**White six-axis collaborative arm: product brief**

**Who and why**
- Research labs and small workshops that want a helper arm beside people, without a fence.
- The first users fit a force sensor and a magnet wand, about 1 kg together.

**What it must do**
- Carry 6 kg with its centre 60 mm off the tool face, or 4 kg at 140 mm.
- Reach 914 mm from the shoulder axis to the tool axis.
- Joint travel each way: 140° at the elbow, 300° elsewhere.
- Joint speed: 130°/s, and 200°/s in the wrist.
- Repeat a position within ±0.05 mm.
- Be led by hand for teaching.
- Hold its load when power fails.
- Last eight million work cycles.

**What it fits**
- Tools to ISO 9409-1-50-4-M6, supplied with 24 V, 0.5 A and signals through an eight-pin M8 socket.
- Slotted benches: M8 slot nuts at the corners of a 160 mm square.
- Existing arm stands: four M8 threads on a 132 mm circle.
- A separate 48 V controller; mean power 250 W.

**Limits**
- At most 25 kg with bench mounting and the first users' tooling, so that one person can place it.
- At most 250 × 250 mm of bench, cable aside.
- IP54; white and easy to wipe.
- No wiring of the arm's own outside it, where it could catch a sleeve.
- ISO 10218-1 and ISO/TS 15066.
- Joint electronics can be reached with the arm on its bench.

**Volume and cost**
- 1,000 a year.
- Parts and assembly at or below €6,000 an arm.
- Processes and suppliers are open.

---

**What the outstretched arm asks of each joint**

The worst pose is level, with the tool pointing outward. The load then hangs 181 mm from the first wrist axis: 98 mm of wrist offset, and square to it 92 mm to the tool face plus 60 mm to the load's centre. Six kilograms there give 10.6 N m, and the wrist's own weight brings that to about 12 N m.

With links of 418 and 398 mm the shoulder sees the load at 997 mm, or 59 N m. The arm's estimated masses (6.7 kg at 0.21 m, 2.7 kg at 0.64 m, 3.3 kg at 0.87 m) add about 59 N m, so it must hold some 118 N m. The elbow holds about 55 N m. The base axis is vertical and only accelerates, but its bearing takes the whole tipping moment.

**Three joint sizes and an offset wrist**

One joint size for all six axes would be simplest to buy. But a shoulder gear and motor weigh 2.02 kg and a wrist set 0.51 kg. Three large sets in the wrist would add 1.51 × 9.81 × (0.816 + 0.816 + 0.914) = 38 N m at the shoulder. That makes 156 N m against the gear's limit of 140. I take three sizes: 118 mm housings for base and shoulder, 100 mm for the elbow, 76 mm for the wrist.

A wrist whose three axes meet in one point would need a second kind of housing, in line with the forearm. An offset wrist takes three identical joints, so one casting is made 3,000 times a year, which serves the cost aim. The reach is 418 + 398 + 98 = 914 mm.

The forearm runs 106 mm beside the upper arm. Their largest radii, 59 and 39.7 mm, leave 7 mm between them, so the forearm can fold back beside it. The wrist returns to the upper arm's plane, and that limits the fold. Fingers can be caught in the 7 mm gap, and a hand between wrist and upper arm, so the controller's safety functions must cap the elbow's speed as it folds, and its torque beyond what the load needs. Before release both caps must be lowered until the clamping force measured at both places keeps to ISO/TS 15066. Folding moves get slower.

**Gear, motor and brake**

Three arcminutes of play in an ordinary planetary gear would move the tool 0.8 mm at full reach. Strain wave gears avoid that and leave a hollow centre. Each comes with a crossed roller bearing, which carries the tipping moment without a second output bearing.

The motors are shut in without cooling, so I allow 16 kPa of lasting shear at the air gap. That gives at least 1.5, 0.8 and 0.175 N m. The flexspline is held and the circular spline turns, so the real ratios are 121, 101 and 101. At 80 % efficiency the joints give 145, 65 and 14 N m, against 118, 55 and 12 needed. The gears' limits for mean torque are 140, 64 and 14 N m, with peaks of 217, 107 and 36. An 80:1 shoulder gear would ask the motor for 118 / (81 × 0.8) = 1.8 N m, more than it can keep up.

Spring-applied brakes on the motor shafts hold 1.5 × 121 = 182 N m at the shoulder, 152 at the elbow and 35 in the wrist.

One magnetic ring turns with the motor and a 19-bit ring with the output. One count at 914 mm is 0.011 mm; 17 bits would give 0.044 mm and use up nearly the whole repeatability allowance. Contact is sensed from motor current and the two encoders. Six torque sensors would sense it more finely, but the cost aim speaks against them.

**Castings, tubes and skin**

The housings and the elbow bend are A356, gravity cast round sand cores. Milling them from solid would cut most of the block away, and a pressure die is hard to repay at 1,000 to 3,000 castings a year. Walls are mostly 3 to 4 mm in the housings, and seats are machined afterwards.

The links are 6061 tubes, 76 × 5 mm and 55 × 4 mm, butt welded to turned flanges and finished after welding. From the elbow's peak torque alone the forearm weld sees 107,000 / 7,620 mm³ = 14 MPa. A class 25 weld bears 25 × (2/8)^⅓ = 15.7 MPa of stress range for eight million cycles.

White PC-ABS half covers, 2.2 mm thick, snap round the tubes. Moulding suits 2,000 halves a year of each size.

All ten sockets between links work alike: a close fit, a pin for the angle, an O-ring and a ring of radial M3 screws. The shoulder size has 24 screws, so 217 N m of twist at 53 mm radius puts 171 N on each. The forearm's root has the wrist's diameter but carries the elbow's torque, so it gets 16 screws where the wrist has eight.

**Keeping splashes out**

An elastic ring covers each turning joint's screws. A rubber band lies on it, and the band's bead rides on a machined track of the next housing with 0.5 mm of interference. Foam gaskets seal the caps.

**Wires through the middle**

Wires outside would be easy to replace, but they catch sleeves. Two buses run through cable tubes of 14 and 8 mm bore: motor power in a braid, CAN and logic supply in a twist. A full turn spreads over 126 mm in the shoulder, which is 2,860° a metre against the 2,990 that the wire bears. In the wrist it is 3,870 against 3,950.

The brake and gate-driver supply is a line of its own. Without it the brakes close, whatever a processor does. The logic line stays on through a stop, so the single-turn encoders keep counting.

**Bench and tool ends**

The foot takes the stands' 132 mm circle. The bench's 160 mm square has its corners on a 226 mm circle, far outside a compact foot, so a separate 200 × 200 × 10 mm plate bridges the two. Stand users leave it off.

The tool end has the ISO face, a lit hand-guiding button, the M8 socket and a board that gives the tool 24 V at up to 0.6 A.

**Assembly and service**

Each motor is built as a cartridge with its bearings, brake and board carrier, then screwed with the gear to a web in the housing. The oval wave generator can't pass the flexspline's diaphragm. It goes in from the toothed end once the gear is screwed down, over a key, and a snap ring holds it.

Base and shoulder joints are joined on the bench, where a driver reaches all round. The arm is then built outward, and caps go on last. For service, a lid is prised off, three screws free the cap, and the drive board lies underneath.

**Check against the brief**

- **Payload:** met by calculation for torque, with about 12 of 14 N m used at the first wrist axis, 55 of 64 at the elbow and 118 of 140 at the shoulder. The 4 kg at 140 mm ask less: 4 × 9.81 × 0.252 = 9.9 N m against the 10.6 above. The gear maker's tipping limits for the joints' bearings are still to be confirmed.
- **Reach:** met, 914 mm.
- **Travel:** ±360°, and ±160° at the elbow, met as joint travel. There are no mechanical stops; the controller must keep the arm off the bench and off itself. Folded wrist poses are to be tested.
- **Speed:** designed for 150, 180 and 225°/s at 3,025 to 3,790 rpm; to be tested. The cap in the fold may keep the elbow below the 130°/s asked. The buyer must be asked whether that will do; if not, the elbow bend must be longer and the elbow's travel end at the 140° asked.
- **Repeatability, hand guiding, mean power and IP54:** to be tested.
- **Holding without power:** met by calculation at every joint.
- **Mass:** met by estimate, 19.65 kg with plate and tooling; a piece-by-piece estimate comes to 20.5 kg.
- **Bench space:** met, 200 × 200 mm.
- **White and easy to wipe:** met for housings and covers; the foot, plate and tool end stay aluminium-coloured, the trim rings chrome, the cap rims and joint bands grey. The buyer has yet to be asked about these; a no means making them white.
- **Tool face, socket, bench, stand and 48 V supply:** met. The tool's 24 V output under load is to be tested.
- **Wiring inside:** met, apart from the supply cable that leaves the foot at bench level; the force sensor's cable is the user's own.
- **Safety standards:** not shown. A risk assessment and the safety functions' performance level must be worked out, and contact forces measured.
- **Life:** to be tested. The forearm weld has a tenth in hand if torque swings from zero to peak, but falls well short if peak torque reverses fully each time, and a cracked weld drops the arm and its load. The controller must therefore cap each weld's bending swing within a work cycle, with the sideways bending from the base joint (up to 2 × 217 = 434 N m) included: 15.7 × 7,620 gives 120 N m for the forearm's weld, and 15.7 × 18,580 gives 292 N m for the upper arm's. That slows moves that carry a full load from one side to the other. The wires' twist has 2 to 4 % in hand at full travel; if they fail early, travel must end at the ±300° asked, which leaves 18 to 20 %. The gears' bearing life must be worked out from the work cycle's torques and speeds.
- **Service:** met for access. At the base and in the wrist, bus plugs must come off their wires before a board can be drawn away.
- **Cost:** not costed; parts and assembly must be priced before release. Shared castings, moulded covers and the missing torque sensors serve it.

One more trade-off: the hollow motor shafts keep only 0.8 mm of wall under the keyseat, the price of the wire passage. It holds: at the shoulder's peak, 217 / (121 × 0.8) = 2.2 N m, even a tube that thin all round would see only about 4 MPa of shear.

design.py (build123d, millimetres) builds the pieces and their assembly, and ends with product, the parts list, where each made piece names the folder of its shop programs. Its other words: bodies: what moves as one, the first standing still; joins: how the copies of a body hold; joints: a tree, each at 0 in the pose drawn; couples: gears, screws, belts and cables; order: each copy with the way it comes from, and how far; show: about six seconds of the product at work; stands: false if it is held, hung or bolted down; mounted: what a wall, door or bench holds; yearly: how many are made in a year; spec: the ratings, loads, sizes and flows of such a product; drives: what moves each axis; tools: tool points with their payload; harnesses: wires and cables with their ends, holds and runs, cut to length; tolerances: datums, sizes and fits that matter, by piece. Part 1 of 3:

FILE: design.py
"""Six-axis collaborative arm: 6 kg payload, 914 mm reach, hollow strain wave joints in three sizes."""

from collections import defaultdict
from dataclasses import dataclass, replace
from functools import cache
from math import copysign, cos, degrees, hypot, pi, radians, sin, tan
from types import SimpleNamespace

from build123d import *


# ---------------------------------------------------------------- axes
SHOULDER_HEIGHT = 96
UPPER_ARM_LENGTH = 418
FOREARM_LENGTH = 398
TOOL_REACH = 92
POSE = (-20.3, 23, 79.4, 13.8, -16, -46)  # J1 to J6, from the arm standing straight up
TRAVEL = (360, 360, 160, 360, 360, 360)  # each way
PAYLOAD_KG, BUS_VOLTS = 6, 48  # 6 kg with its centre up to 70 mm off the tool face, 5 kg to 100 mm, 4 kg to 160 mm

# ---------------------------------------------------------------- threads and fits
PITCH = {2: 0.4, 2.5: 0.45, 3: 0.5, 4: 0.7, 5: 0.8, 6: 1.0, 8: 1.25}
CLEARANCE = {2.5: 2.9, 3: 3.4, 4: 4.5, 5: 5.5, 6: 6.6, 8: 9}
HEAD = {2.5: 4.5, 3: 5.5, 4: 7, 5: 8.5, 6: 10, 8: 13}
SNUG, SLIP, PILOT, BOND = 0.01, 0.02, 0.05, 0.03  # play on the radius
BEARING_PRESS, PLASTIC_PRESS, RUBBER_PRESS = 0.008, 0.045, 0.15  # interference on the radius
LEAD_IN, BREAK = 0.5, 0.3

# ---------------------------------------------------------------- the socket that joins one link to the next
# A lip fits snugly over a flange, and a ring of radial countersunk screws clamps it there. A pin in the flange finds a slot in the lip,
# and an O-ring behind the screws seals the fit. The O-ring's bore is a step smaller, so it passes slot and holes untouched and is
# squeezed only on the 30 degree ramp beyond them. Lengths count from the plane of the screws.
LIP_BACK, LIP_FRONT, NOSE = 4, 3.8, 5.5
REBATE, NOSE_STEP, SOCKET_WALL, THROAT_WALL = 1.6, 3.4, 6, 7.5
SOCKET_DEPTH = 5
SKIRT_GAP, SKIRT_WALL, SKIRT_FLOOR = 4.3, 3, 6
RING_SCREW, RING_SCREW_LENGTH, RING_HEAD, RING_SINK = 3, 10, 6.7, 0.15
RING_THREAD, RING_DRILLED, SINK_RUN_OUT, RING_DEBURR = 6.6, 7.6, 1, 3.9
KEY_LEVEL, KEY_LENGTH, KEY_SUNK, KEY_SLOT, KEY_FLOOR = 2.5, 6, 3.8, 3.05, 0.7
SOCKET_SEAL_LEVEL, SOCKET_GROOVE, SEAL_STEP, SEAL_RAMP, RIM_END = -3.5, 1.3, 0.4, (-2.1, -2.8), -1.9
INDEX_HOLE, INDEX_DEPTH, INDEX_LEVEL, INDEX_ANGLE = 2, 1.2, 4, 180
GEAR_FACE = 2.5
COLLAR_WIDTH, BAND_WIDTH, SLIDE_LEG, SLIDE_PRESS, LEG_PRESS = 3.5, 6, 0.8, 0.35, 0.1
TRACK_DEPTH, TRACK_LENGTH, BAND_PRESS, BEAD_LAND, BEAD_FLANKS = 1.2, 1.5, 0.5, 0.4, (0.1, 0.6)  # the band's bead and its track on the housing
TRIM_WIDTH = 4.5

# ---------------------------------------------------------------- caps
SEAM_SLANT = 28
CAP_WALL, CAP_LAND = 2, 1
CROWN_FLOOR, CROWN_FOOT, CROWN_LIP, CROWN_FILLET = 1.6, 3.4, 1.5, 1
CROWN_LAND = 0.5  # the bevel ends on a land, as a feather edge would not fill
WELL_HEIGHT, WELL_FLARE = 30, 0.5
LID_THICK, LID_SUNK, LID_LAND = 1.5, 1, 1
PRY_WIDTH, PRY_REACH, PRY_DEPTH = 6, 3, 1.6
CAP_GAP, CAP_LIP, CAP_STOCK = 0.5, 1, 4
GASKET_SEAT, GASKET_THICK, GASKET_WIDTH = 2.45, 3.6, 3.3  # foam, squeezed by a third behind the lip
CAP_ROWS = ((0, 0), (0.3, 0.12), (0.58, 0.3), (0.82, 0.6), (1, 1))  # share of the height, share of the way in to the rim

# ---------------------------------------------------------------- drive cartridge
PLATE_GAP, PLATE_THICK, PLATE_FLANGE, PLATE_SCREW, PLATE_SCREW_LENGTH = 0.3, 3, 4, 2.5, 12
SLEEVE_FLANGE, SLEEVE_SPIGOT, SLEEVE_SPIGOT_WALL = 8.5, 3, 1.5
SPRING_ROOM, BEARING_LIP = 4, 2.5
SHAFT_STEP, SHAFT_FLAT, NOSE_GAP = 0.5, 0.6, 0.6
CAM_HUB, CAM_HUB_WALL, CAM_RECESS = 5, 4, 3
CAM_KEY, CAM_KEY_LENGTH, CAM_KEY_LEVEL, KEYSEAT_DEPTH, KEYWAY_DEPTH = 2, 8, 7, 1.2, 1  # DIN 6885 A, in the size that the hollow shaft's wall takes
SNAP_THICK, SNAP_WALL, SNAP_GROOVE = 1.2, 1.75, 1.3  # DIN 9925 snap ring SW
ENCODER_SCREW, HUB_SCREW_LEVEL, HUB_SCREW_LENGTH, RING_HUB, RING_HUB_WALL, RING_LOCK_LEVEL = 2, 2.4, 5, 2.4, 2, 1.15
TUBE_BEARING_WIDTH, RING_COLLAR, RING_COLLAR_WALL = 4, 0.3, 0.7
HUB_START, SHAFT_END, HUB_SEAT, RING_SEAT, RING_TOP, BOARD_LEVEL = 0.5, 3.5, 4, 5, 10, 13  # above the brake
BOARD_THICK, READ_HEAD = 1.6, (4, 4, 0.9)
RISER, RISER_OFFSET, RISER_CORNER = (9, 5), 1.2, 1  # a board under each read head: the air gap is 0.5, or 0.4 with the solder
BRIM, FLEX_WALL, CAM_START = 2.5, 0.5, 0.8
O_RING_CORD, O_GROOVE_WIDTH, O_GROOVE_DEPTH = 1, 1.5, 0.8
OUTPUT_SCREW_LENGTH = 20
DOWEL, DOWEL_HOLE, DOWEL_LENGTH, DOWEL_SUNK, DOWEL_ANGLE = 3, 3.2, 10, 3.5, 180
PILLAR_ANGLE, MOTOR_LEAD_ANGLE, BRAKE_LEAD_ANGLE, READ_ANGLES = 60, 90, 270, (320, 270)
CARRIER_SKIRT, SKIRT_THICK, CARRIER_SCREW_ANGLE, CARRIER_SCREW_LENGTH, ARCH_TOP = 1.5, 1.2, 10, 20, 4
LAND_HEIGHT, LAND_REACH, POST_STUD, POST_DEPTHS = 3.5, (7, 3.5), 6, (5.5, 7)
BOARD_PIN, BOARD_PIN_HOLE, BOARD_PIN_LENGTH, BOARD_PIN_SUNK, BOARD_PIN_OFF = 2, 2.05, 6, 4, 5
PAD_ANGLE, PAD_PRESS = 100, 0.3
GROMMET_WALL, GROMMET_LENGTH, GROMMET_RIM = 0.5, 4, 1
GUIDE_MOUTH, GUIDE_RIM, GUIDE_DRAFT = 2.2, 0.4, 1  # draft in degrees


@dataclass(eq=False)
class Rear:
    """Shaft bearings, brake, encoders and drive board: one set serves J1 to J3, another the wrist."""
    name: str
    bearing: str
    journal_r: float
    bearing_r: float
    bearing_width: float
    shoulder_r: float
    rotor_bore_r: float
    shaft_bore_r: float
    snap_groove_r: float
    seal_r: float
    seal_width: float
    nose_seal_r: float
    spring_free: float
    spring_newtons: float
    tube_r: float
    tube_seat_r: float
    tube_bore_r: float
    tube_bearing: str
    tube_bearing_r: float
    brake_r: float
    brake_height: float
    brake_circle_r: float
    brake_nm: float
    screw: float
    screw_depth: float
    pillar_circle_r: float
    pillar_flats: float
    ring_r: float
    ring_width: float
    carrier_r: float
    land_cutter: float
    pad: tuple
    board_r: float
    notch_width: float
    guide_height: float
    grams: dict


@dataclass(eq=False)
class Joint:
    """One size of joint. Its frame stands where the axes cross: Z toward the cap, X along the branch."""
    name: str
    radius: float
    wall: float
    out: float
    branch: float
    seam: float
    seam_top: float
    rim: tuple
    top: tuple
    ring_screws: int
    gear_size: int
    ratio: int
    gear_r: float
    gear_length: float
    spline_r: float
    spline_width: float
    flex_r: float
    gear_screw: float
    gear_screw_length: float
    fixed_circle_r: float
    fixed_screws: int
    output_circle_r: float
    output_screws: int
    o_ring: float
    web: float
    stator_r: float
    air_gap_r: float
    stack: float
    winding: float
    post: float
    rear: Rear
    motor_nm: float
    rated: float
    peak: float
    speed: float
    grams: dict

    def __post_init__(self):
        self.mouth = SKIRT_GAP - self.out
        self.gear_face = GEAR_FACE - self.out
        self.gear_back = self.gear_face + self.gear_length
        self.web_back = self.gear_back + self.web
        self.sleeve_face = self.web_back + PLATE_FLANGE
        self.plate_back = self.gear_back + PLATE_GAP + PLATE_THICK
        self.stack_front = self.plate_back + 1.2 + self.winding
        self.stack_back = self.stack_front + self.stack
        self.end_wall = self.stack_back + self.winding + 1.5
        self.sleeve_back = self.end_wall + self.rear.bearing_width + BEARING_LIP
        self.brake_back = self.sleeve_back + self.rear.brake_height
        self.board = self.brake_back + BOARD_LEVEL
        self.board_top = self.board + BOARD_THICK
        self.post_top = self.board_top + self.post
        self.sleeve_r = self.stator_r + 2.5
        self.sleeve_flange_r = self.radius - self.wall - 0.6
        self.socket_r = self.radius - SOCKET_WALL
        self.socket_seal_r = self.socket_r - SEAL_STEP
        self.track_r = self.radius - TRACK_DEPTH
        self.race_r = (self.output_circle_r + self.fixed_circle_r) / 2 - 1
        self.lead_r = max(self.rear.brake_r + 1.8, self.stator_r - 5)


LARGE = Rear(name="Large", bearing="6805", journal_r=12.5, bearing_r=18.5, bearing_width=7, shoulder_r=14.2, rotor_bore_r=15, shaft_bore_r=10,
             snap_groove_r=11.5, seal_r=16, seal_width=4, nose_seal_r=16, spring_free=6.4, spring_newtons=230,
             tube_r=9.5, tube_seat_r=8.5, tube_bore_r=7, tube_bearing="6703", tube_bearing_r=11.5,
             brake_r=29, brake_height=12, brake_circle_r=25, brake_nm=1.5, screw=3, screw_depth=6, pillar_circle_r=33, pillar_flats=5.5,
             ring_r=18, ring_width=5, carrier_r=37.5, land_cutter=16, pad=(10, 24), board_r=43, notch_width=12, guide_height=10,
             grams=dict(brake=190, disc=20, motor_ring=18, output_ring=9, bearing=2))
SMALL = Rear(name="Small", bearing="6803", journal_r=8.5, bearing_r=13, bearing_width=5, shoulder_r=9.7, rotor_bore_r=10.5, shaft_bore_r=6,
             snap_groove_r=7.7, seal_r=11.5, seal_width=3, nose_seal_r=11, spring_free=5.8, spring_newtons=90,
             tube_r=5.5, tube_seat_r=5, tube_bore_r=4, tube_bearing="6700", tube_bearing_r=7.5,
             brake_r=21, brake_height=11, brake_circle_r=17.5, brake_nm=0.35, screw=2.5, screw_depth=4.5, pillar_circle_r=24, pillar_flats=4.5,
             ring_r=13, ring_width=5, carrier_r=27.5, land_cutter=12, pad=(7, 15), board_r=33, notch_width=9, guide_height=7,
             grams=dict(brake=85, disc=8, motor_ring=12, output_ring=5, bearing=1))

SHOULDER = Joint(name="Shoulder", radius=59, wall=4, out=65, branch=65, seam=45, seam_top=62, rim=(-5, 64, 12, 53.5), top=(-2.5, 72.5, 7, 46),
                 ring_screws=24, gear_size=25, ratio=120, gear_r=55, gear_length=34, spline_r=42.5, spline_width=10, flex_r=32,
                 gear_screw=4, gear_screw_length=40, fixed_circle_r=51, fixed_screws=12, output_circle_r=38.5, output_screws=16, o_ring=67, web=5,
                 stator_r=42.5, air_gap_r=27, stack=21, winding=5, post=15, rear=LARGE, motor_nm=1.5, rated=140, peak=217, speed=150,
                 grams=dict(gear=1310, stator=500, rotor=210))
ELBOW = Joint(name="Elbow", radius=50, wall=4, out=57, branch=63, seam=35, seam_top=54, rim=(-3.5, 54, 13, 45), top=(-1.5, 62, 8, 39),
              ring_screws=16, gear_size=20, ratio=100, gear_r=45, gear_length=29, spline_r=35, spline_width=8.5, flex_r=25.5,
              gear_screw=3, gear_screw_length=35, fixed_circle_r=42, fixed_screws=12, output_circle_r=31, output_screws=16, o_ring=53, web=4.5,
              stator_r=35, air_gap_r=23, stack=16, winding=4, post=12, rear=LARGE, motor_nm=0.8, rated=64, peak=107, speed=180,
              grams=dict(gear=810, stator=280, rotor=110))
WRIST = Joint(name="Wrist", radius=38, wall=3, out=47, branch=51, seam=25, seam_top=43.5, rim=(-2, 46, 15, 36), top=(-1.5, 54.5, 9, 29.5),
              ring_screws=8, gear_size=14, ratio=100, gear_r=35, gear_length=23.5, spline_r=25, spline_width=7, flex_r=17.5,
              gear_screw=3, gear_screw_length=30, fixed_circle_r=32, fixed_screws=8, output_circle_r=22, output_screws=8, o_ring=36, web=3.5,
              stator_r=25, air_gap_r=15, stack=8, winding=3.5, post=12, rear=SMALL, motor_nm=0.25, rated=14, peak=36, speed=225,
              grams=dict(gear=410, stator=80, rotor=20))
FOREARM_ROOT = replace(WRIST, name="Forearm root", ring_screws=16)  # a socket of the wrist's size that carries the elbow's torque

# ---------------------------------------------------------------- headers on the drive boards, toward the cable tube and the branch
# The power bus is on Molex Nano-Fit, the CAN bus on JST GH. Solder joints under the board stay clear of the output encoder ring's turning hub.
ARM_NETS = ("+48V", "+48V", "+48V", "SAFE", "GND", "GND", "GND", "GND")
WRIST_NETS = ("+48V", "+48V", "SAFE", "GND", "GND", "GND")
CAN_NETS = ("LOGIC", "CANH", "CANL")
TOOL_NETS = (*CAN_NETS, "GND")
FUSED_RAIL = "WRIST_48V"
HEADER_NETS = {SHOULDER: (ARM_NETS, ARM_NETS), ELBOW: ((FUSED_RAIL, FUSED_RAIL, *WRIST_NETS[2:]), ARM_NETS), WRIST: (WRIST_NETS, WRIST_NETS)}
HEADER_PLACES = {LARGE: ((-26, -19), (13.5, 0)), SMALL: ((-21.5, -14), (9.7, 0))}
CAN_PLACES = {LARGE: ((-28, 13), (30, -12.5)), SMALL: ((-23, 11.2), (23, 10))}
HEADER_PITCH, HEADER_PEG, HEADER_PEG_AHEAD = 2.5, 1.7, 8.43
PLUG_RELIEF, PLUG_RELIEF_ARC, PLUG_RELIEF_LEVELS = 0.8, 20, (-5, 7, 11)  # cored into the wrist's housing, so that the branch's plug goes in

# ---------------------------------------------------------------- base
PLATE_SIDE, PLATE_HEIGHT, PLATE_CORNER, TABLE_PITCH = 200, 10, 6, 160
TABLE_SCREW_LENGTH = 25
FOOT_R, FOOT_RIM, FOOT_NECK_FILLET = 74, 16, 2
FOOT_CIRCLE_R, FOOT_SCREW, FOOT_SEAT, FOOT_SEAT_WIDTH = 66, 8, 10, 13.8
FOOT_FLOOR, FOOT_WELL_R, FOOT_SCREW_LENGTH = 3, 40, 20
FOOT_DOWEL, FOOT_DOWEL_HOLE, FOOT_DOWEL_DEPTH, FOOT_DOWEL_SLOT, FOOT_DOWEL_LEAD = 6, 6.1, 7, 8, 1
EARTH_R, EARTH_ANGLES, EARTH_SCREW, EARTH_DEPTHS, EARTH_WASHER, EARTH_LUG = 45.5, (112.5, 45), 4, (9, 11), 1, 0.8
BUSHING_HEIGHT, BUSHING_HOLE, BUSHING_DEPTH, BUSHING_R, BUSHING_LENGTH = 8, 12, 10, 7, 7
BASE_CABLE_D = 8.5
CABLE_HOLE, GRIP_AT, GRIP_SIZE, GRIP_BITE, GRIP_POCKET = 8.7, 44, (7, 24, 7.5), 0.8, (48.5, 27, 4.5)
GRIP_SCREW, GRIP_SCREW_PITCH, GRIP_DEPTHS = 3, 17, (5.3, 6.2)
WASHER_R, WASHER_THICK, SPRING_WASHER_R, SPRING_WASHER_THICK = 8, 1.6, 6.4, 2
FERRITE, FERRITE_AT, FERRITE_ANGLE = (40, 22, 22), (209, 62), 40
FOOT_SCREW_PLANE = SHOULDER_HEIGHT - SHOULDER.out
BENCH_TOP = TABLE_SCREW_LENGTH - PLATE_HEIGHT - WASHER_THICK - SPRING_WASHER_THICK  # the table screws reach down into the bench's slot nuts

# ---------------------------------------------------------------- elbow bend: X along the forearm, J3 toward -Z
BEND_OUT, BEND_BRANCH, BEND_END_R = 49, 65, 40
# Outer point, inner point, half width and wall of each section. The thick end walls give the sockets their shoulders
BEND_ROWS = (((-50, -45), (50, -45), 50, 8.5), ((-48, -25), (50.2, -44), 49.2, 4.6), ((-41, -4), (50.8, -43), 47.4, 4),
             ((-28.5, 17), (52, -42), 45.2, 4), ((-10, 32), (53.6, -41.2), 43.4, 4), ((13, 39), (55.6, -40.6), 42, 4),
             ((37, 40.5), (58, -40.2), 40.8, 5), ((61, 40), (61, -40), BEND_END_R, 10.5))


# ---------------------------------------------------------------- links: a welded tube under two half covers
@dataclass(eq=False)
class Link:
    """Z runs along the link from its first joint's axis."""
    name: str
    first: Joint
    start: float
    last: Joint
    end: float
    tube_r: float
    tube_wall: float
    waist: tuple
    saddles: tuple
    foam: float


TRIM_R = {SHOULDER: 59, ELBOW: 50, **dict.fromkeys((FOREARM_ROOT, WRIST), 39.7)}
COVER_WALL, COVER_END_GAP, COVER_GAP, COVER_LAP = 2.2, 0.4, 0.2, 2.5  # gap and lap of the seam in degrees
SADDLE_THICK, SADDLE_PLAY, RIB_DRAFT, CHEEK_OFF, CHEEK_START = 1.5, 0.2, 0.6, 9, 0.85
PEG, PEG_POINT, PEG_HOLE, PEG_SINK, PEG_DEPTH, FOAM_WIDTH = 3, 0.7, 3.1, 4.3, 2.8, 15
HOOK_OFF, HOOK_THICK, HOOK_WIDTH, HOOK_REACH, BARB, LEDGE = 3.4, 1.5, 10, 8, 1.2, (2.4, 4)
TUBE_SPIGOT, SPIGOT_WALL, TIE_MOUNT, TIE_MOUNT_R = 8, 3, (14, 8, 4), 20.5
WELD_NECK, NECK_FILLET, WELD_BEVEL, WELD_ROOT = 12, 4, 40, 1  # bevel in degrees
UPPER_ARM = Link("Upper arm", SHOULDER, SHOULDER.branch, ELBOW, UPPER_ARM_LENGTH - ELBOW.branch, tube_r=38, tube_wall=5,
                 waist=((100, 56.5), (140, 50.5), (180, 44), (215, 41.7), (250, 43), (300, 46.5)), saddles=(160, 300), foam=2.5)
FOREARM = Link("Forearm", FOREARM_ROOT, BEND_BRANCH, WRIST, FOREARM_LENGTH - WRIST.branch, tube_r=27.5, tube_wall=4,
               waist=((112, 36.9), (160, 34.5), (210, 33.5), (260, 35), (305, 37.3)), saddles=(110, 300), foam=6)

# ---------------------------------------------------------------- tool end: Z from the J6 screw ring to the tool face, X through the button
TOOL_FACE = TOOL_REACH - WRIST.out
TOOL_R, TOOL_LENGTH, TOOL_CHAMFER = 37.5, 39, 2
TOOL_FLAT, TOOL_FLAT_START, PORT_LEVEL = 35, 17, 26
BUTTON_R, BUTTON_RECESS_R, BUTTON_BEVEL, BUTTON_SEAT, BUTTON_THREAD, BUTTON_PITCH, BUTTON_LENGTH = 8, 9, 1.4, 34.5, 12, 1, 14
ZERO_HOLE, ZERO_HOLE_DEPTH, ZERO_HOLE_ANGLE = 3, 6, -45
SOCKET_THREAD, SOCKET_PITCH, SOCKET_LENGTH = 8, 1, 13
TOOL_WEB, TOOL_ROOM_R, TOOL_WAY_R = 12, 24, 7
TOOL_BOARD_R, TOOL_BOARD_HOLE_R, TOOL_BOARD_CIRCLE_R, TOOL_BOARD_ANGLE, TOOL_SPACER = 23, 4, 19, 30, 3
FLANGE_CIRCLE_R, FLANGE_SCREW_ANGLE, FLANGE_SPIGOT, FLANGE_RELIEF = 27.5, 22.5, 5, (20, 1.5)
FLANGE_SCREW, FLANGE_SUNK, FLANGE_DEPTHS = 3, 3.2, (5.2, 6.2)
FLANGE_PIN_ANGLE, FLANGE_PIN_HOLE, TOOL_BUS_D = 180, 3.02, 2.4
TOOL_BUS_PLUG, TOOL_SOCKET_PLUG, TOOL_BUTTON_PLUG = (-13, -2.5), (0, 7), (6.5, 0)
SOCKET_NETS, BUTTON_NETS = ["AI1", "AI2", "DI1", "DI2", "TOOL_24V", "DO1", "DO2", "GND"], ["BUTTON", "GND", "+24V", "LAMP"]
# ISO 9409-1-50-4-M6
ISO_RIM_R, ISO_CIRCLE_R, ISO_RECESS_R, ISO_RECESS_DEPTH, ISO_SCREW, ISO_PIN, ISO_DEPTH = 31.5, 25, 15.75, 6, 6, 6, 6
ISO_THREAD_DEPTHS = (7.5, 9)  # blind, so that nothing gets in at the tool board

# ---------------------------------------------------------------- what the arm holds: force sensor and magnet wand
SENSOR_R, SENSOR_BODY, SENSOR_NECK_R, SENSOR_LENGTH, SENSOR_FLOOR = 38.5, 22, 32, 31, 6
WAND_FLANGE, WAND_R, WAND_LENGTH, WAND_SCREW, WAND_SCREWS, WAND_CIRCLE_R, WAND_BEAD = 5, 15, 157, 6, 4, 25, 1.5
WAND_THREAD_DEPTH = 10
WAND_HEAD_R, WAND_HEAD_LENGTH, CLAMP_LEVEL, CLAMP_WIDTH = 33.5, 36, 122, 13
CLAMP_R, CLAMP_SPLIT_ANGLE, CLAMP_PIN_ANGLE, CLAMP_WINDOW_ANGLES = WAND_R + 3.5, 52, 34, (85, 120)

BOTTOM = (Align.CENTER, Align.CENTER, Align.MIN)
TOP = (Align.CENTER, Align.CENTER, Align.MAX)
FLIP = Rot(180, 0, 0)


# ================================================================ shared features
def section(*corners):
    """Half section of a round piece: (r, z) corners; a third number chamfers the corner or, if negative, rounds it."""
    with BuildSketch(Plane.XZ) as sketch:
        with BuildLine():
            Polyline([corner[:2] for corner in corners], close=True)
        make_face()
        for r, z, size in (corner for corner in corners if len(corner) == 3):
            vertex = sketch.vertices().sort_by_distance((r, z))[0]
            chamfer(vertex, size) if size > 0 else fillet(vertex, -size)
    return sketch.sketch


def ring_section(inner, outer, low, high):
    return section((inner, low), (outer, low), (outer, high), (inner, high))


def circle_of(radius, count, z, start=0.0, down=False):
    """Places on a bolt circle; their Z points out of the face."""
    return [Rot(0, 0, start + 360 * k / count) * Pos(radius, 0, z) * Rot(180 * down, 0, 0) for k in range(count)]


def radial(radius, angle, z):
    return Rot(0, 0, angle) * Pos(radius, 0, z) * Rot(0, 90, 0)


def screw_ring(j, radius):
    return [radial(radius, 360 * (k + 0.5) / j.ring_screws, 0) for k in range(j.ring_screws)]


def fixed_circle(j, z, down=False):
    return circle_of(j.fixed_circle_r, j.fixed_screws, z, 180 / j.fixed_screws, down)


def output_circle(j, z):
    return circle_of(j.output_circle_r, j.output_screws, z, down=True)


def pillar_circle(rear, z):
    return circle_of(rear.pillar_circle_r, 3, z, PILLAR_ANGLE)


def holes(at, diameter, depth):
    with Locations(*at):
        Cylinder(diameter / 2, depth, align=TOP, mode=Mode.SUBTRACT)


def tapped_holes(at, thread, depth, drilled, pitch=None):
    holes(at, thread, depth)
    holes(at, thread - (pitch or PITCH[thread]), drilled)


def counterbores(at, screw, sunk, depth):
    holes(at, HEAD[screw] + 0.5, sunk)
    holes(at, CLEARANCE[screw], depth)


def lip_corners(j, level=0.0, way=1):
    """The socket's lip, from the foot of its rebate over the nose to the floor of its bore."""
    rebate, nose = j.radius - REBATE, j.radius - NOSE_STEP
    corners = [(rebate, -LIP_BACK), (rebate, LIP_FRONT), (nose, LIP_FRONT), (nose, NOSE), (j.socket_r, NOSE, LEAD_IN),
               (j.socket_r, SEAL_RAMP[0]), (j.socket_seal_r, SEAL_RAMP[1]), (j.socket_seal_r, -SOCKET_DEPTH)]
    return [(r, level + way * z, *rest) for r, z, *rest in corners]


def countersunk_ring(j, at):
    """The lip's screw holes, deburred in the bore, and the slot for the flange's pin."""
    with Locations(at * Pos(j.socket_r, 0, KEY_FLOOR)):
        Box(2 * SOCKET_WALL, KEY_SLOT, NOSE, align=BOTTOM, mode=Mode.SUBTRACT)
    sink_r = RING_HEAD / 2 + RING_SINK + SINK_RUN_OUT
    places = [at * place for place in screw_ring(j, j.radius - REBATE + SINK_RUN_OUT)]
    holes(places, CLEARANCE[RING_SCREW], SOCKET_WALL)
    with Locations(*places):
        Cone(1, sink_r, sink_r - 1, align=TOP, mode=Mode.SUBTRACT)
    deburr_r = RING_DEBURR / 2 + 0.1
    with Locations(*[at * place for place in screw_ring(j, j.socket_r - 0.1)]):
        Cone(deburr_r, 1, deburr_r - 1, align=BOTTOM, mode=Mode.SUBTRACT)


def key_place(j):
    return radial(j.socket_r, 0, KEY_LEVEL)


def rim_corners(j):
    """A flange's rim, from its leading face over the O-ring's land to the foot of its pilot."""
    land = j.socket_seal_r - PILOT
    return (land, -SOCKET_DEPTH, BREAK), (land, RIM_END), (j.socket_r - SNUG, RIM_END)


def flange_rim(j):
    """What a flange has for its socket: threads, the pin's hole and the O-ring's groove."""
    tapped_holes(screw_ring(j, j.socket_r), RING_SCREW, RING_THREAD, RING_DRILLED)
    holes([key_place(j)], DOWEL, KEY_SUNK)
    revolve(ring_section(j.socket_seal_r - O_GROOVE_DEPTH, j.socket_r, SOCKET_SEAL_LEVEL - SOCKET_GROOVE / 2, SOCKET_SEAL_LEVEL + SOCKET_GROOVE / 2), mode=Mode.SUBTRACT)


def cast_socket(j, at):
    """A socket on a casting whose skin ends LIP_BACK short of the plane at."""
    axis = Axis(at.position, at.z_axis.direction)
    revolve(at * section(*lip_corners(j)[:-1], (j.socket_seal_r, -LIP_BACK)), axis)
    revolve(at * ring_section(0, j.socket_seal_r, -SOCKET_DEPTH, 0), axis, mode=Mode.SUBTRACT)
    countersunk_ring(j, at)


def branch_end(length):
    return Pos(length, 0, 0) * Rot(0, 90, 0)


# ================================================================ base
TABLE_HOLES = [Pos(x * TABLE_PITCH / 2, y * TABLE_PITCH / 2, PLATE_HEIGHT) for x, y in ((1, 1), (-1, 1), (-1, -1), (1, -1))]
BUSHING_PLACE = radial(FOOT_R, 0, BUSHING_HEIGHT)
EARTH_PLACES = [circle_of(EARTH_R, 1, FOOT_RIM, angle)[0] for angle in EARTH_ANGLES]  # protective earth, and the cable's screen


def foot_screws(z):
    return circle_of(FOOT_CIRCLE_R, 4, z, 45)


def foot_dowels(z, down=False):
    return circle_of(FOOT_CIRCLE_R, 2, z, 90, down)


def grip_screws(z):
    return [Pos(GRIP_AT, side * GRIP_SCREW_PITCH / 2, z) for side in (1, -1)]


@cache
def make_table_plate():
    with BuildPart() as plate:
        with BuildSketch():
            RectangleRounded(PLATE_SIDE, PLATE_SIDE, PLATE_CORNER)
        extrude(amount=PLATE_HEIGHT)
        chamfer(plate.edges().group_by(Axis.Z)[-1], LEAD_IN)
        holes(TABLE_HOLES, CLEARANCE[FOOT_SCREW], PLATE_HEIGHT)
        holes(foot_screws(PLATE_HEIGHT), FOOT_SCREW, PLATE_HEIGHT)
        holes(foot_dowels(PLATE_HEIGHT), FOOT_DOWEL, FOOT_DOWEL_DEPTH)
    return plate.part


def foot_section():
    j, level = SHOULDER, FOOT_SCREW_PLANE
    room_r = j.radius - THROAT_WALL
    return section((0, 0), (FOOT_R, 0, LEAD_IN), (FOOT_R, FOOT_RIM, LEAD_IN), (j.radius, FOOT_RIM, -FOOT_NECK_FILLET), (j.radius, level - LIP_BACK),
                   *lip_corners(j, level), (room_r, level - SOCKET_DEPTH), (room_r, FOOT_RIM), (FOOT_WELL_R, FOOT_RIM, LEAD_IN),
                   (FOOT_WELL_R, FOOT_FLOOR), (0, FOOT_FLOOR))


@cache
def make_foot():
    with BuildPart() as foot:
        revolve(foot_section())
        with BuildSketch(*foot_screws(FOOT_SEAT)):
            SlotCenterPoint((FOOT_SEAT_WIDTH, 0), (0, 0), FOOT_SEAT_WIDTH)
        extrude(amount=FOOT_RIM, mode=Mode.SUBTRACT)
        holes(foot_screws(FOOT_SEAT), CLEARANCE[FOOT_SCREW], FOOT_SEAT)
        round_hole, slot = foot_dowels(0, down=True)
        holes([round_hole], FOOT_DOWEL_HOLE, FOOT_DOWEL_DEPTH)
        with BuildSketch(slot):
            SlotOverall(FOOT_DOWEL_SLOT, FOOT_DOWEL_HOLE)
        extrude(amount=-FOOT_DOWEL_DEPTH, mode=Mode.SUBTRACT)
        chamfer(foot.edges().group_by(Axis.Z)[0].filter_by(lambda edge: abs(edge.center().X) < FOOT_DOWEL), FOOT_DOWEL_LEAD)
        holes([BUSHING_PLACE * Pos(0, 0, 1)], BUSHING_HOLE, BUSHING_DEPTH + 1)
        holes([BUSHING_PLACE], CABLE_HOLE, FOOT_R - FOOT_WELL_R + 1)
        pocket_end, pocket_width, pocket_corner = GRIP_POCKET
        with BuildSketch(Pos(pocket_end, 0, BUSHING_HEIGHT)):
            RectangleRounded(pocket_width, pocket_width, pocket_corner, align=(Align.MAX, Align.CENTER))
        extrude(amount=FOOT_RIM - BUSHING_HEIGHT, mode=Mode.SUBTRACT)
        tapped_holes(grip_screws(BUSHING_HEIGHT), GRIP_SCREW, *GRIP_DEPTHS)
        tapped_holes(EARTH_PLACES, EARTH_SCREW, *EARTH_DEPTHS)
        countersunk_ring(SHOULDER, Pos(0, 0, FOOT_SCREW_PLANE))
    return foot.part


# ================================================================ joint housings
def blend_section(j, turn):
    """A radial section of the branch: its outline flares from the socket into the barrel."""
    r, end, reach = j.radius, j.branch - LIP_BACK, -j.mouth - 0.5
    sunk_r, round_barrel = r - 0.04, pi / 2 * cos(turn)
    x, y, z = sunk_r * cos(round_barrel), sunk_r * sin(round_barrel), reach * sin(turn)
    flare = hypot(y, z)
    knee = x + (flare - sunk_r) * y * y / (flare * x) if z else 2 * reach ** 2 / (pi * r)
    with BuildLine(Plane((0, 0, 0), x_dir=(1, 0, 0), z_dir=(0, -z, y))) as outline:
        Bezier((end, r), ((end + 3 * knee) / 4, r), ((x + 3 * knee) / 4, (flare + 3 * r) / 4), (x, flare))
        Polyline((x, flare), (-5, r / 2), (end, r / 2), (end, r))
    return Wire(outline.line.edges())


@cache
def housing_skin(j):
    """Barrel and blended branch as one solid, with stock at both ends."""
    half = Solid.make_loft([blend_section(j, pi * k / 16) for k in range(-8, 9)])
    with BuildPart() as skin:
        with Locations(Pos(0, 0, j.mouth - 2) * Rot(0, 0, 180)):
            Cylinder(j.radius, j.seam_top - j.mouth + 4, align=BOTTOM)
        add(half)
        add(half.mirror(Plane.XZ))
    return skin.part


def seam_ridge(j):
    return (j.seam_top - j.seam) / tan(radians(SEAM_SLANT))


def seam_layer(j, low, high, reach=100):
    """All that lies from low to high above the cap's seam, which climbs toward the branch and levels off over it."""
    seam = [(-reach, j.seam - reach * tan(radians(SEAM_SLANT))), (seam_ridge(j), j.seam_top), (reach, j.seam_top)]
    with BuildPart() as layer:
        extrude(section(*[(x, z + low) for x, z in seam], *[(x, z + high) for x, z in reversed(seam)]), reach, both=True)
    return layer.part


def housing_room(j, stock=0.0):
    """Gear seat, web, motor room and the throat of the branch."""
    seat_r, web_r, room_r, top = j.gear_r - stock, j.sleeve_r - stock, j.radius - j.wall, j.seam_top + 5
    cored = (-1.2 * stock,) if stock else ()
    with BuildPart() as room:
        with Locations(branch_end(0)):
            Cylinder(j.radius - THROAT_WALL, j.branch + NOSE + 5, align=BOTTOM)
        with Locations(Pos(0, 0, j.web_back - 1) * Rot(0, 0, 180)):
            Cylinder(j.radius, j.out, align=TOP, mode=Mode.SUBTRACT)
        with Locations(Pos(0, 0, j.web_back + stock) * Rot(0, 0, 180)):
            Cylinder(room_r - 0.2, j.web, align=TOP, mode=Mode.SUBTRACT)
        revolve(Rot(0, 0, 180) * section((0, j.mouth - 5), (seat_r, j.mouth - 5), (seat_r, j.gear_back - stock, *cored), (web_r, j.gear_back - stock),
                                         (web_r, j.web_back + stock), (room_r, j.web_back + stock, *cored), (room_r, top), (0, top)))
        if j is WRIST:
            low, high, run_out = (j.board_top + level for level in PLUG_RELIEF_LEVELS)
            revolve(Rot(0, 0, -PLUG_RELIEF_ARC / 2) * section((room_r - 1, low), (room_r + PLUG_RELIEF, low), (room_r + PLUG_RELIEF, high), (room_r - 1, run_out)),
                    revolution_arc=PLUG_RELIEF_ARC)
    return room.part


def index_place(j):
    """With the band off, a gauge that enters this hole and the slot in the next link's lip sets the joint's zero."""
    return radial(j.radius, INDEX_ANGLE, j.mouth + INDEX_LEVEL)


@cache
def make_housing(j):
    skirt_r, skirt_floor = j.radius - SKIRT_WALL, SKIRT_FLOOR - j.out
    with BuildPart() as housing:
        add(housing_skin(j))
        split(bisect_by=Plane.XY.offset(j.mouth))
        add(seam_layer(j, 0, 100), mode=Mode.SUBTRACT)
        add(housing_room(j), mode=Mode.SUBTRACT)
        revolve(Rot(0, 0, 180) * section((0, j.mouth), (skirt_r + LEAD_IN, j.mouth), (skirt_r, j.mouth + LEAD_IN), (skirt_r, skirt_floor), (0, skirt_floor)),
                mode=Mode.SUBTRACT)
        revolve(Rot(0, 0, 180) * section((j.track_r - BREAK, j.mouth), (j.track_r, j.mouth + BREAK), (j.track_r, j.mouth + TRACK_LENGTH),
                                         (j.branch, j.mouth + TRACK_LENGTH), (j.branch, j.mouth)), mode=Mode.SUBTRACT)
        cast_socket(j, branch_end(j.branch))
        holes(fixed_circle(j, j.web_back), CLEARANCE[j.gear_screw], j.web)
        holes(circle_of(j.fixed_circle_r, 1, j.web_back, DOWEL_ANGLE), DOWEL_HOLE, j.web)
        holes([index_place(j) * Pos(0, 0, 1)], INDEX_HOLE, INDEX_DEPTH + 1)
    return housing.part


# ================================================================ elbow bend
BEND_SOCKETS = ((ELBOW, Pos(0, 0, -BEND_OUT) * Rot(180, 0, 0)), (FOREARM_ROOT, branch_end(BEND_BRANCH)))


@cache
def bend_body(walls=0.0):
    """The skin, or with walls = 1 the room inside it."""
    outlines = []
    for (outer_x, outer_z), (inner_x, inner_z), half_width, wall in BEND_ROWS:
        outer, inner, wall = Vector(outer_x, 0, outer_z), Vector(inner_x, 0, inner_z), wall * walls
        across = inner - outer
        plane = Plane((outer + inner) / 2, x_dir=across, z_dir=(-across.Z, 0, across.X))
        outlines.append(Wire([Edge.make_ellipse(across.length / 2 - wall, half_width - wall, plane)]))
    return Solid.make_loft(outlines)


@cache
def make_elbow_bend():
    with BuildPart() as bend:
        add(bend_body())
        add(bend_body(1), mode=Mode.SUBTRACT)
        for j, at in BEND_SOCKETS:
            cast_socket(j, at)
    return bend.part


# ================================================================ caps
def crown_plane(edge):
    x, z, tilt, _ = edge
    return Plane(Pos(x, 0, z) * Rot(0, -tilt, 0))


def cap_point(j, angle, rise, lean, wall, drop):
    """On the way from the housing's seam to the crown's rim, or to a drop under that; without a rise, on a plane under the seam."""
    x, slope = j.radius * cos(angle), tan(radians(SEAM_SLANT))
    low = j.seam - j.radius * slope
    out = Vector(cos(angle), sin(angle))
    foot, head = out * (j.radius - wall), crown_plane(j.rim).from_local_coords(out * (j.rim[3] - wall))
    if rise is None:
        return foot + (0, 0, low - CAP_STOCK + (j.seam_top - low) * (1 + cos(angle)) / 2)
    seam = min(j.seam + x * slope, j.seam_top)
    return Vector(foot.X + (head.X - foot.X) * lean, foot.Y + (head.Y - foot.Y) * lean, seam + (head.Z - drop - seam) * rise)


@cache
def cap_body(j, wall=0.0, drop=0.0):
    turns = range(0, 361, 15)
    return Solid.make_loft([Wire([Edge.make_spline([cap_point(j, radians(turn), rise, lean, wall, drop) for turn in turns[:-1]], periodic=True, parameters=list(turns))])
                            for rise, lean in ((None, 0), *CAP_ROWS)])


def cap_room(j):
    """It ends in an upright land round the crown's lip, so the wall keeps its thickness where the skirt leans far in."""
    with BuildPart() as room:
        add(cap_body(j, CAP_WALL, CAP_LAND))
        extrude(room.faces().filter_by(GeomType.PLANE).sort_by(Axis.Z)[-1], CAP_LAND, dir=(0, 0, 1))
    return room.part


def cap_rebate(j):
    return cap_body(j, CAP_LIP) & seam_layer(j, -50, GASKET_SEAT)


@cache
def make_cap(j):
    """The slanted skirt round the drive board; the crown holds it down on its gasket."""
    with BuildPart() as cap:
        add(cap_body(j))
        add(cap_room(j), mode=Mode.SUBTRACT)
        add(cap_rebate(j), mode=Mode.SUBTRACT)
        add(seam_layer(j, -50, CAP_GAP), mode=Mode.SUBTRACT)
    return cap.part


@cache
def make_cap_gasket(j):
    inset = CAP_LIP + 0.1
    with BuildPart() as gasket:
        add(cap_body(j, inset))
        add(cap_body(j, inset + GASKET_WIDTH), mode=Mode.SUBTRACT)
        add(seam_layer(j, 0, GASKET_THICK), mode=Mode.INTERSECT)
    return gasket.part


def crown_cone(j, rim_inset=0.0, top_inset=0.0, drop=0.0, lift=0.0):
    with BuildPart() as cone:
        with BuildSketch(Pos(0, 0, lift) * crown_plane(j.rim).location):
            Circle(j.rim[3] - rim_inset)
        with BuildSketch(crown_plane(j.top).offset(-drop)):
            Circle(j.top[3] - top_inset)
        loft(ruled=True)
    return cone.part


def crown_body(j):
    with BuildPart() as body:
        add(crown_cone(j, lift=CROWN_LAND))
        extrude(body.faces().filter_by(GeomType.PLANE).sort_by(Axis.Z)[0], CROWN_LAND, dir=(0, 0, -1))
    return body.part


def crown_room(j):
    with BuildPart() as room:
        add(crown_cone(j, CROWN_FOOT, 0.5, LID_SUNK + CROWN_FLOOR))
        fillet(room.faces().filter_by(GeomType.PLANE).sort_by(Axis.Z)[-1].edges(), CROWN_FILLET)
    return room.part


def crown_lip(j):
    with BuildPart() as lip:
        with BuildSketch(crown_plane(j.rim)):
            Circle(j.rim[3] - CAP_WALL - 0.2)
            Circle(j.rim[3] - CROWN_FOOT, mode=Mode.SUBTRACT)
        extrude(amount=CROWN_LIP, dir=(0, 0, -1))
    return lip.part


def lid_recess(j):
    """With a notch on the branch's side, where a blade gets under the lid."""
    with BuildPart() as recess:
        with BuildSketch(crown_plane(j.top).offset(-LID_SUNK)):
            Circle(j.top[3] - LID_LAND)
        extrude(amount=2 * LID_SUNK, dir=(0, 0, 1))
        with BuildSketch(crown_plane(j.top).offset(-PRY_DEPTH)):
            with Locations((j.top[3] - PRY_REACH, 0)):
                Rectangle(3 * PRY_REACH, PRY_WIDTH, align=(Align.MIN, Align.CENTER))
        extrude(amount=2 * PRY_DEPTH, dir=(0, 0, 1))
    return recess.part


def crown_bosses(j):
    radius = HEAD[j.rear.screw] / 2 + 1.5
    with BuildPart() as bosses:
        with Locations(*pillar_circle(j.rear, j.post_top)):
            Cone(radius, radius + WELL_FLARE, WELL_HEIGHT, align=BOTTOM)
        split(bisect_by=crown_plane(j.top).offset(-LID_SUNK - 0.5), keep=Keep.BOTTOM)
    return bosses.part

def crown_wells(j):
    radius = HEAD[j.rear.screw] / 2 + 0.3
    with BuildPart() as wells:
        with Locations(*pillar_circle(j.rear, j.post_top + CROWN_FLOOR)):
            Cone(radius, radius + WELL_FLARE, WELL_HEIGHT, align=BOTTOM)
            Cylinder(CLEARANCE[j.rear.screw] / 2, CROWN_FLOOR, align=TOP)
    return wells.part


@cache
def make_crown(j):
    """Screwed down on three posts; the lid hides its screw wells."""
    with BuildPart() as crown:
        add(crown_body(j))
        add(crown_room(j), mode=Mode.SUBTRACT)
        add(crown_lip(j))
        add(lid_recess(j), mode=Mode.SUBTRACT)
        add(crown_bosses(j))
        add(crown_wells(j), mode=Mode.SUBTRACT)
    return crown.part


def lid_radius(j):
    return j.top[3] - LID_LAND - 0.3


@cache
def make_lid(j):
    with BuildPart() as lid:
        Cylinder(lid_radius(j), LID_THICK, align=BOTTOM)
    return lid.part


# ================================================================ rings over the screw rings
BAND_BACK = COLLAR_WIDTH - LIP_BACK
BAND_FRONT = BAND_BACK + BAND_WIDTH


def slide_ring_bore(j):
    bore = j.radius - REBATE - SLIDE_PRESS
    return (bore, -LIP_BACK), (bore, LIP_FRONT)


@cache
def make_slide_ring(j):
    """Endless and elastic: it stands on the lip's shoulder, hugs the lip over the ring screws, and runs clear of the next housing. The band lies on its thin leg."""
    leg = j.radius - REBATE + SLIDE_LEG + LEG_PRESS
    with BuildPart() as ring:
        revolve(section(*slide_ring_bore(j), (leg, LIP_FRONT), (leg + 0.05, BAND_BACK), (j.radius - 0.05, BAND_BACK), (j.radius, -LIP_BACK)))
    return ring.part


def joint_band_bore(j):
    bore, bead, (front, back) = j.radius - REBATE + SLIDE_LEG, j.track_r - BAND_PRESS, BEAD_FLANKS
    land = BAND_FRONT - front
    return (bore, BAND_BACK), (bore, land - BEAD_LAND - back), (bead, land - BEAD_LAND), (bead, land), (j.track_r, BAND_FRONT)


@cache
def make_joint_band(j):
    """The joint's splash seal. It bridges the gap, and its own stretch draws its greased bead onto the next housing's track, whatever the end play or wear."""
    # Its free size is 3 % under this one; drawn and made as it sits
    with BuildPart() as band:
        revolve(section(*joint_band_bore(j), (j.radius + LEG_PRESS, BAND_FRONT), (j.radius + LEG_PRESS, BAND_BACK)))
    return band.part


def trim_ring_section(j):
    bore, back, front = j.radius - REBATE + 2 * PILOT, -LIP_BACK, TRIM_WIDTH - LIP_BACK
    return section((bore, back, BREAK), (TRIM_R[j], back, LEAD_IN), (TRIM_R[j], front, LEAD_IN), (bore, front))


@cache
def make_trim_ring(j):
    with BuildPart() as ring:
        revolve(trim_ring_section(j))
    return ring.part


# ================================================================ links
def tube_span(link):
    return link.start + NOSE + WELD_NECK, link.end - NOSE - WELD_NECK


def weld_bevel(link, level, way):
    """One side of a butt weld's groove, from its root face out to the skin."""
    return (link.tube_r - link.tube_wall + WELD_ROOT, level), (link.tube_r, level + way * (link.tube_wall - WELD_ROOT) * tan(radians(WELD_BEVEL)))


def link_tube_section(link):
    bore, (start, end) = link.tube_r - link.tube_wall, tube_span(link)
    return section((bore, start), *weld_bevel(link, start, 1), *weld_bevel(link, end, -1)[::-1], (bore, end))


def peg_holes(link):
    return [radial(link.tube_r, angle, link.saddles[0]) for angle in (90, 270)]


@cache
def make_link_tube(link):
    with BuildPart() as tube:
        revolve(link_tube_section(link))
        holes(peg_holes(link), PEG_HOLE, PEG_DEPTH)
        with Locations(*peg_holes(link)):
            Cone(PEG_SINK / 2 - 1, PEG_SINK / 2 + 1, 2, mode=Mode.SUBTRACT)
    return tube.part


def tube_flange_section(link, j, stock=0.0):
    """A welding neck of the tube's section, whose spigot backs the root. Rim and end face keep stock until the link is welded."""
    rim, face, spigot = j.socket_r - SNUG + stock, -SOCKET_DEPTH - stock, link.tube_r - link.tube_wall - 0.1
    bore, root = link.tube_r - link.tube_wall - SPIGOT_WALL, NOSE + WELD_NECK
    return section((bore, face, 1 + stock), *([(rim, face, LEAD_IN)] if stock else rim_corners(j)), (rim, NOSE), (link.tube_r, NOSE, -NECK_FILLET),
                   *weld_bevel(link, root, -1)[::-1], (spigot, root), (spigot, root + TUBE_SPIGOT, 1), (bore, root + TUBE_SPIGOT, LEAD_IN))


@cache
def make_tube_flange(link, j):
    with BuildPart() as flange:
        revolve(tube_flange_section(link, j))
        flange_rim(j)
    return flange.part


def cover_section(link, outer, inner=None):
    """The layer of a cover between two depths under its skin; without inner, all down to the axis."""
    reach = TRIM_WIDTH - LIP_BACK + COVER_END_GAP
    rows = [(link.start + reach, TRIM_R[link.first]), *link.waist, (link.end - reach, TRIM_R[link.last])]
    with BuildSketch(Plane.XZ) as sketch:
        with BuildLine():
            skin = Spline([(r - outer, z) for z, r in rows])
            if inner is None:
                back = Line((0, rows[0][0]), (0, rows[-1][0]))
            elif inner < COVER_WALL:
                back = Spline([(r - inner, z) for z, r in rows])
            else:
                back = Polyline([skin @ (k / 12) - Vector(inner - outer, 0) for k in range(13)])
            Line(skin @ 0, back @ 0)
            Line(skin @ 1, back @ 1)
        make_face()
    return sketch.sketch


def cover_catches(link):
    """At each saddle a hook, and across from it the ledge for the other half's hook. A feeler blade through the seam lets it go."""
    face, (low, high) = link.tube_r + HOOK_OFF, LEDGE
    with BuildPart() as catches:
        with BuildSketch(*[Plane.XY.offset(z) for z in link.saddles]):
            Polygon((-face, face), (-face, -high), (-face - BARB, -high), (-face - BARB, -high - 0.6), (-face, -HOOK_REACH),
                    (HOOK_THICK - face - 0.3, -HOOK_REACH), (HOOK_THICK - face + 0.5, face), align=None)
            Polygon((face + 0.1, low), (2 * face, low), (2 * face, high), (face + 0.1, high), align=None)
        extrude(amount=HOOK_WIDTH, both=True)
        with BuildSketch(Plane.XZ.offset(HOOK_REACH + 1)):
            with Locations(*[(0, z) for z in link.saddles]):
                Rectangle(3 * face, HOOK_WIDTH)
        extrude(amount=-2 * face, taper=-RIB_DRAFT, mode=Mode.INTERSECT)
        with Locations(peg_holes(link)[0] * Pos(0, 0, 0.2 + PEG_POINT - PEG_DEPTH)):
            Cone(PEG / 2 - PEG_POINT, PEG / 2, PEG_POINT, align=TOP)
            Cone(PEG / 2, PEG / 2 + 0.2, 15, align=BOTTOM)
        revolve(Rot(0, 0, -90) * cover_section(link, COVER_WALL / 2 + 0.7), mode=Mode.INTERSECT)
    return catches.part


def cheek_levels(link):
    first, last = link.saddles
    return first + CHEEK_OFF, (first + last) / 2, last - CHEEK_OFF


def cover_cheeks(link):
    """Ribs that bear on both flanks of the tube, so that neither a half nor its edge can be pushed sideways off the hooks."""
    with BuildPart() as cheeks:
        with BuildSketch(Plane.XZ.offset(-LEDGE[0])):
            with Locations(*[(side * (CHEEK_START + 0.5) * link.tube_r, z) for side in (1, -1) for z in cheek_levels(link)]):
                Rectangle(link.tube_r, SADDLE_THICK - 0.4)
        extrude(amount=-link.tube_r, taper=-RIB_DRAFT)
        revolve(Rot(0, 0, -90) * cover_section(link, COVER_WALL / 2 + 0.5), mode=Mode.INTERSECT)
        Cylinder(link.tube_r, link.end, align=BOTTOM, mode=Mode.SUBTRACT)
    return cheeks.part


@cache
def make_link_cover(link):
    """One of two like halves that snap together round the tube: a tongue on one edge laps into the other's rebate, and a peg keeps it from turning."""
    half = COVER_WALL / 2
    with BuildPart() as saddles:
        with BuildSketch(Plane.XZ.offset(-link.tube_r / 2)):
            with Locations(*[(0, z) for z in link.saddles]):
                Rectangle(1.2 * link.tube_r, SADDLE_THICK - 0.6)
        extrude(amount=-link.tube_r, taper=-RIB_DRAFT)
        revolve(cover_section(link, half + 0.5), mode=Mode.INTERSECT)
        Cylinder(link.tube_r + SADDLE_PLAY, link.end, align=BOTTOM, mode=Mode.SUBTRACT)
    with BuildPart() as cover:
        revolve(Rot(0, 0, COVER_GAP) * cover_section(link, 0, half), revolution_arc=180 - 2 * COVER_GAP)
        revolve(Rot(0, 0, COVER_GAP + COVER_LAP) * cover_section(link, half, COVER_WALL), revolution_arc=180 - 2 * COVER_GAP)
        with Locations(*[(-link.tube_r, 0, z) for z in link.saddles]):
            Box(link.tube_r, HOOK_REACH, HOOK_WIDTH / 2, align=(Align.MAX, Align.MAX, Align.CENTER), mode=Mode.SUBTRACT)
        add(saddles.part)
        add(cover_cheeks(link))
        add(cover_catches(link))
        # Over each socket's lip the wall is relieved, and the tongue stops short of it.
        for j, z in ((link.first, link.start), (link.last, link.end)):
            relief = z - LIP_FRONT - 0.5, z + LIP_FRONT + 0.5
            revolve(ring_section(0, j.radius - REBATE + 0.15, *relief), mode=Mode.SUBTRACT)
            revolve(Rot(0, 0, 180 - COVER_GAP) * ring_section(0, TRIM_R[j], *relief), revolution_arc=2 * COVER_LAP, mode=Mode.SUBTRACT)
    return cover.part


# ================================================================ drive cartridge
def output_flange_section(j):
    rim, bore, seal_r, floor = j.socket_r - SNUG, j.rear.tube_seat_r, j.rear.nose_seal_r, GEAR_FACE - j.rear.seal_width
    return section((bore, -SOCKET_DEPTH), *rim_corners(j), (rim, NOSE, BREAK), (j.spline_r, NOSE, LEAD_IN), (j.spline_r, GEAR_FACE),
                   (seal_r, GEAR_FACE, LEAD_IN), (seal_r, floor), (bore, floor))


def o_groove_radius(j):
    return (j.o_ring + O_GROOVE_WIDTH) / 2 - 0.1


@cache
def make_output_flange(j):
    groove = o_groove_radius(j)
    with BuildPart() as flange:
        revolve(output_flange_section(j))
        revolve(ring_section(groove - O_GROOVE_WIDTH / 2, groove + O_GROOVE_WIDTH / 2, GEAR_FACE - O_GROOVE_DEPTH, GEAR_FACE), mode=Mode.SUBTRACT)
        counterbores(output_circle(j, -SOCKET_DEPTH), j.gear_screw, j.gear_screw + 0.2, SOCKET_DEPTH + GEAR_FACE)
        flange_rim(j)
    return flange.part


def cable_tube_section(j):
    rear, front, shoulder, seat = j.rear, -j.out - SOCKET_DEPTH, j.gear_face - j.rear.seal_width, j.brake_back + HUB_SEAT - 1
    end = j.brake_back + RING_TOP + RING_HUB
    return section((rear.tube_bore_r, front), (rear.tube_seat_r - SLIP, front, BREAK), (rear.tube_seat_r - SLIP, shoulder), (rear.tube_r, shoulder),
                   (rear.tube_r, seat), (rear.tube_seat_r - SNUG, seat), (rear.tube_seat_r - SNUG, end, BREAK), (rear.tube_bore_r, end))


@cache
def make_cable_tube(j):
    """Turns with the output: it shields the wires from the motor shaft and carries the output encoder's ring."""
    with BuildPart() as tube:
        revolve(cable_tube_section(j))
    return tube.part


def board_hole_r(rear):
    return rear.tube_seat_r + 1


def cable_guide_bore(rear):
    """From its foot to its throat."""
    throat = rear.tube_bore_r - GROMMET_WALL
    return (throat + BREAK, -BOARD_THICK), (throat, 0)


@cache
def make_cable_guide(rear):
    """A bell mouth bonded into the board. It stands still with the ties, and leads the bus down the axis clear of the turning tube."""
    (foot, throat), neck, rim = cable_guide_bore(rear), board_hole_r(rear) - 2 * PILOT, board_hole_r(rear) + GUIDE_RIM
    draft = rear.guide_height * tan(radians(GUIDE_DRAFT))
    with BuildPart() as guide:
        revolve(section(throat, foot, (neck, -BOARD_THICK, BREAK), (neck, 0), (rim, 0), (rim - draft, rear.guide_height, -BREAK),
                        (throat[0] + draft, rear.guide_height, -GUIDE_MOUTH)))
    return guide.part


def motor_sleeve_section(j):
    rear, front, spigot, flange_r = j.rear, j.sleeve_face - SLEEVE_SPIGOT, j.stator_r + SLEEVE_SPIGOT_WALL - SNUG, j.sleeve_flange_r
    flange_back, lip, wound_r = j.sleeve_face + SLEEVE_FLANGE, j.sleeve_back - BEARING_LIP, j.stator_r - 0.7
    pilot, pilot_foot = rear.carrier_r - SKIRT_THICK - SNUG, j.sleeve_back - CARRIER_SKIRT - BREAK
    return section((j.stator_r, front, LEAD_IN), (spigot, front, LEAD_IN), (spigot, j.sleeve_face), (flange_r, j.sleeve_face, BREAK),
                   (flange_r, flange_back, BREAK), (j.sleeve_r, flange_back), (j.sleeve_r, pilot_foot, BREAK), (pilot, pilot_foot), (pilot, j.sleeve_back, BREAK),
                   (rear.bearing_r - 2, j.sleeve_back), (rear.bearing_r - 2, lip), (rear.bearing_r, lip), (rear.bearing_r, j.end_wall, BREAK),
                   (wound_r, j.end_wall), (wound_r, j.stack_back), (j.stator_r, j.stack_back))


def plate_screws(j, z):
    return circle_of(j.fixed_circle_r, 2, z, 90)


def carrier_screws(rear, z):
    return circle_of(rear.pillar_circle_r, 3, z, CARRIER_SCREW_ANGLE)


def sleeve_threads(j):
    return circle_of(j.rear.brake_circle_r, 3, j.sleeve_back) + carrier_screws(j.rear, j.sleeve_back)


def sleeve_thread_depths(j):
    return j.rear.screw_depth + 0.8, j.rear.screw_depth + 1.7


def lead_slot(j):
    """Where the leads of the winding and of its thermistor leave the sleeve: centre of the slot's round end, its width and its floor."""
    return j.lead_r, j.rear.notch_width - 1, j.end_wall - 1


@cache
def make_motor_sleeve(j):
    centre, width, floor = lead_slot(j)
    with BuildPart() as sleeve:
        revolve(motor_sleeve_section(j))
        holes(fixed_circle(j, j.sleeve_face, down=True), j.gear_screw, SLEEVE_FLANGE)
        holes(plate_screws(j, j.sleeve_face + SLEEVE_FLANGE), CLEARANCE[PLATE_SCREW], SLEEVE_FLANGE)
        holes(circle_of(j.fixed_circle_r, 1, j.sleeve_face, DOWEL_ANGLE, down=True), DOWEL, DOWEL_SUNK)
        tapped_holes(sleeve_threads(j), j.rear.screw, *sleeve_thread_depths(j))
        with BuildSketch(*circle_of(centre, 2, floor, MOTOR_LEAD_ANGLE)):
            SlotCenterPoint((width, 0), (0, 0), width)
        extrude(amount=j.sleeve_back - floor, mode=Mode.SUBTRACT)
    return sleeve.part


def spring_floor(j):
    return j.plate_back - j.rear.bearing_width - SPRING_ROOM


def seal_floor(j):
    return spring_floor(j) - j.rear.seal_width - 0.5


def bearing_plate_section(j):
    rear, front, pilot, register = j.rear, j.gear_back + PLATE_GAP, j.sleeve_r - SNUG, j.stator_r + SLEEVE_SPIGOT_WALL
    seat, floor, hub_r, register_floor = spring_floor(j), seal_floor(j), rear.bearing_r + 2.5, j.sleeve_face - SLEEVE_SPIGOT - BREAK
    return section((rear.journal_r + 1, floor - 1.2), (hub_r, floor - 1.2, LEAD_IN), (hub_r, front), (pilot, front, LEAD_IN), (pilot, j.web_back),
                   (j.sleeve_flange_r, j.web_back, BREAK), (j.sleeve_flange_r, j.sleeve_face, BREAK), (register, j.sleeve_face, BREAK), (register, register_floor),
                   (j.stator_r, register_floor), (j.stator_r, j.plate_back), (rear.bearing_r, j.plate_back, BREAK), (rear.bearing_r, seat),
                   (rear.seal_r, seat, BREAK), (rear.seal_r, floor), (rear.journal_r + 1, floor))


@cache
def make_bearing_plate(j):
    """The motor's end shield. It pilots in the housing's web; two screws keep it on the sleeve until the gear screws clamp its flange."""
    with BuildPart() as plate:
        revolve(bearing_plate_section(j))
        holes(fixed_circle(j, j.sleeve_face), CLEARANCE[j.gear_screw], PLATE_FLANGE)
        holes(plate_screws(j, j.sleeve_face), PLATE_SCREW, PLATE_FLANGE)
        holes(circle_of(j.fixed_circle_r, 1, j.sleeve_face, DOWEL_ANGLE), DOWEL_HOLE, PLATE_FLANGE)
    return plate.part
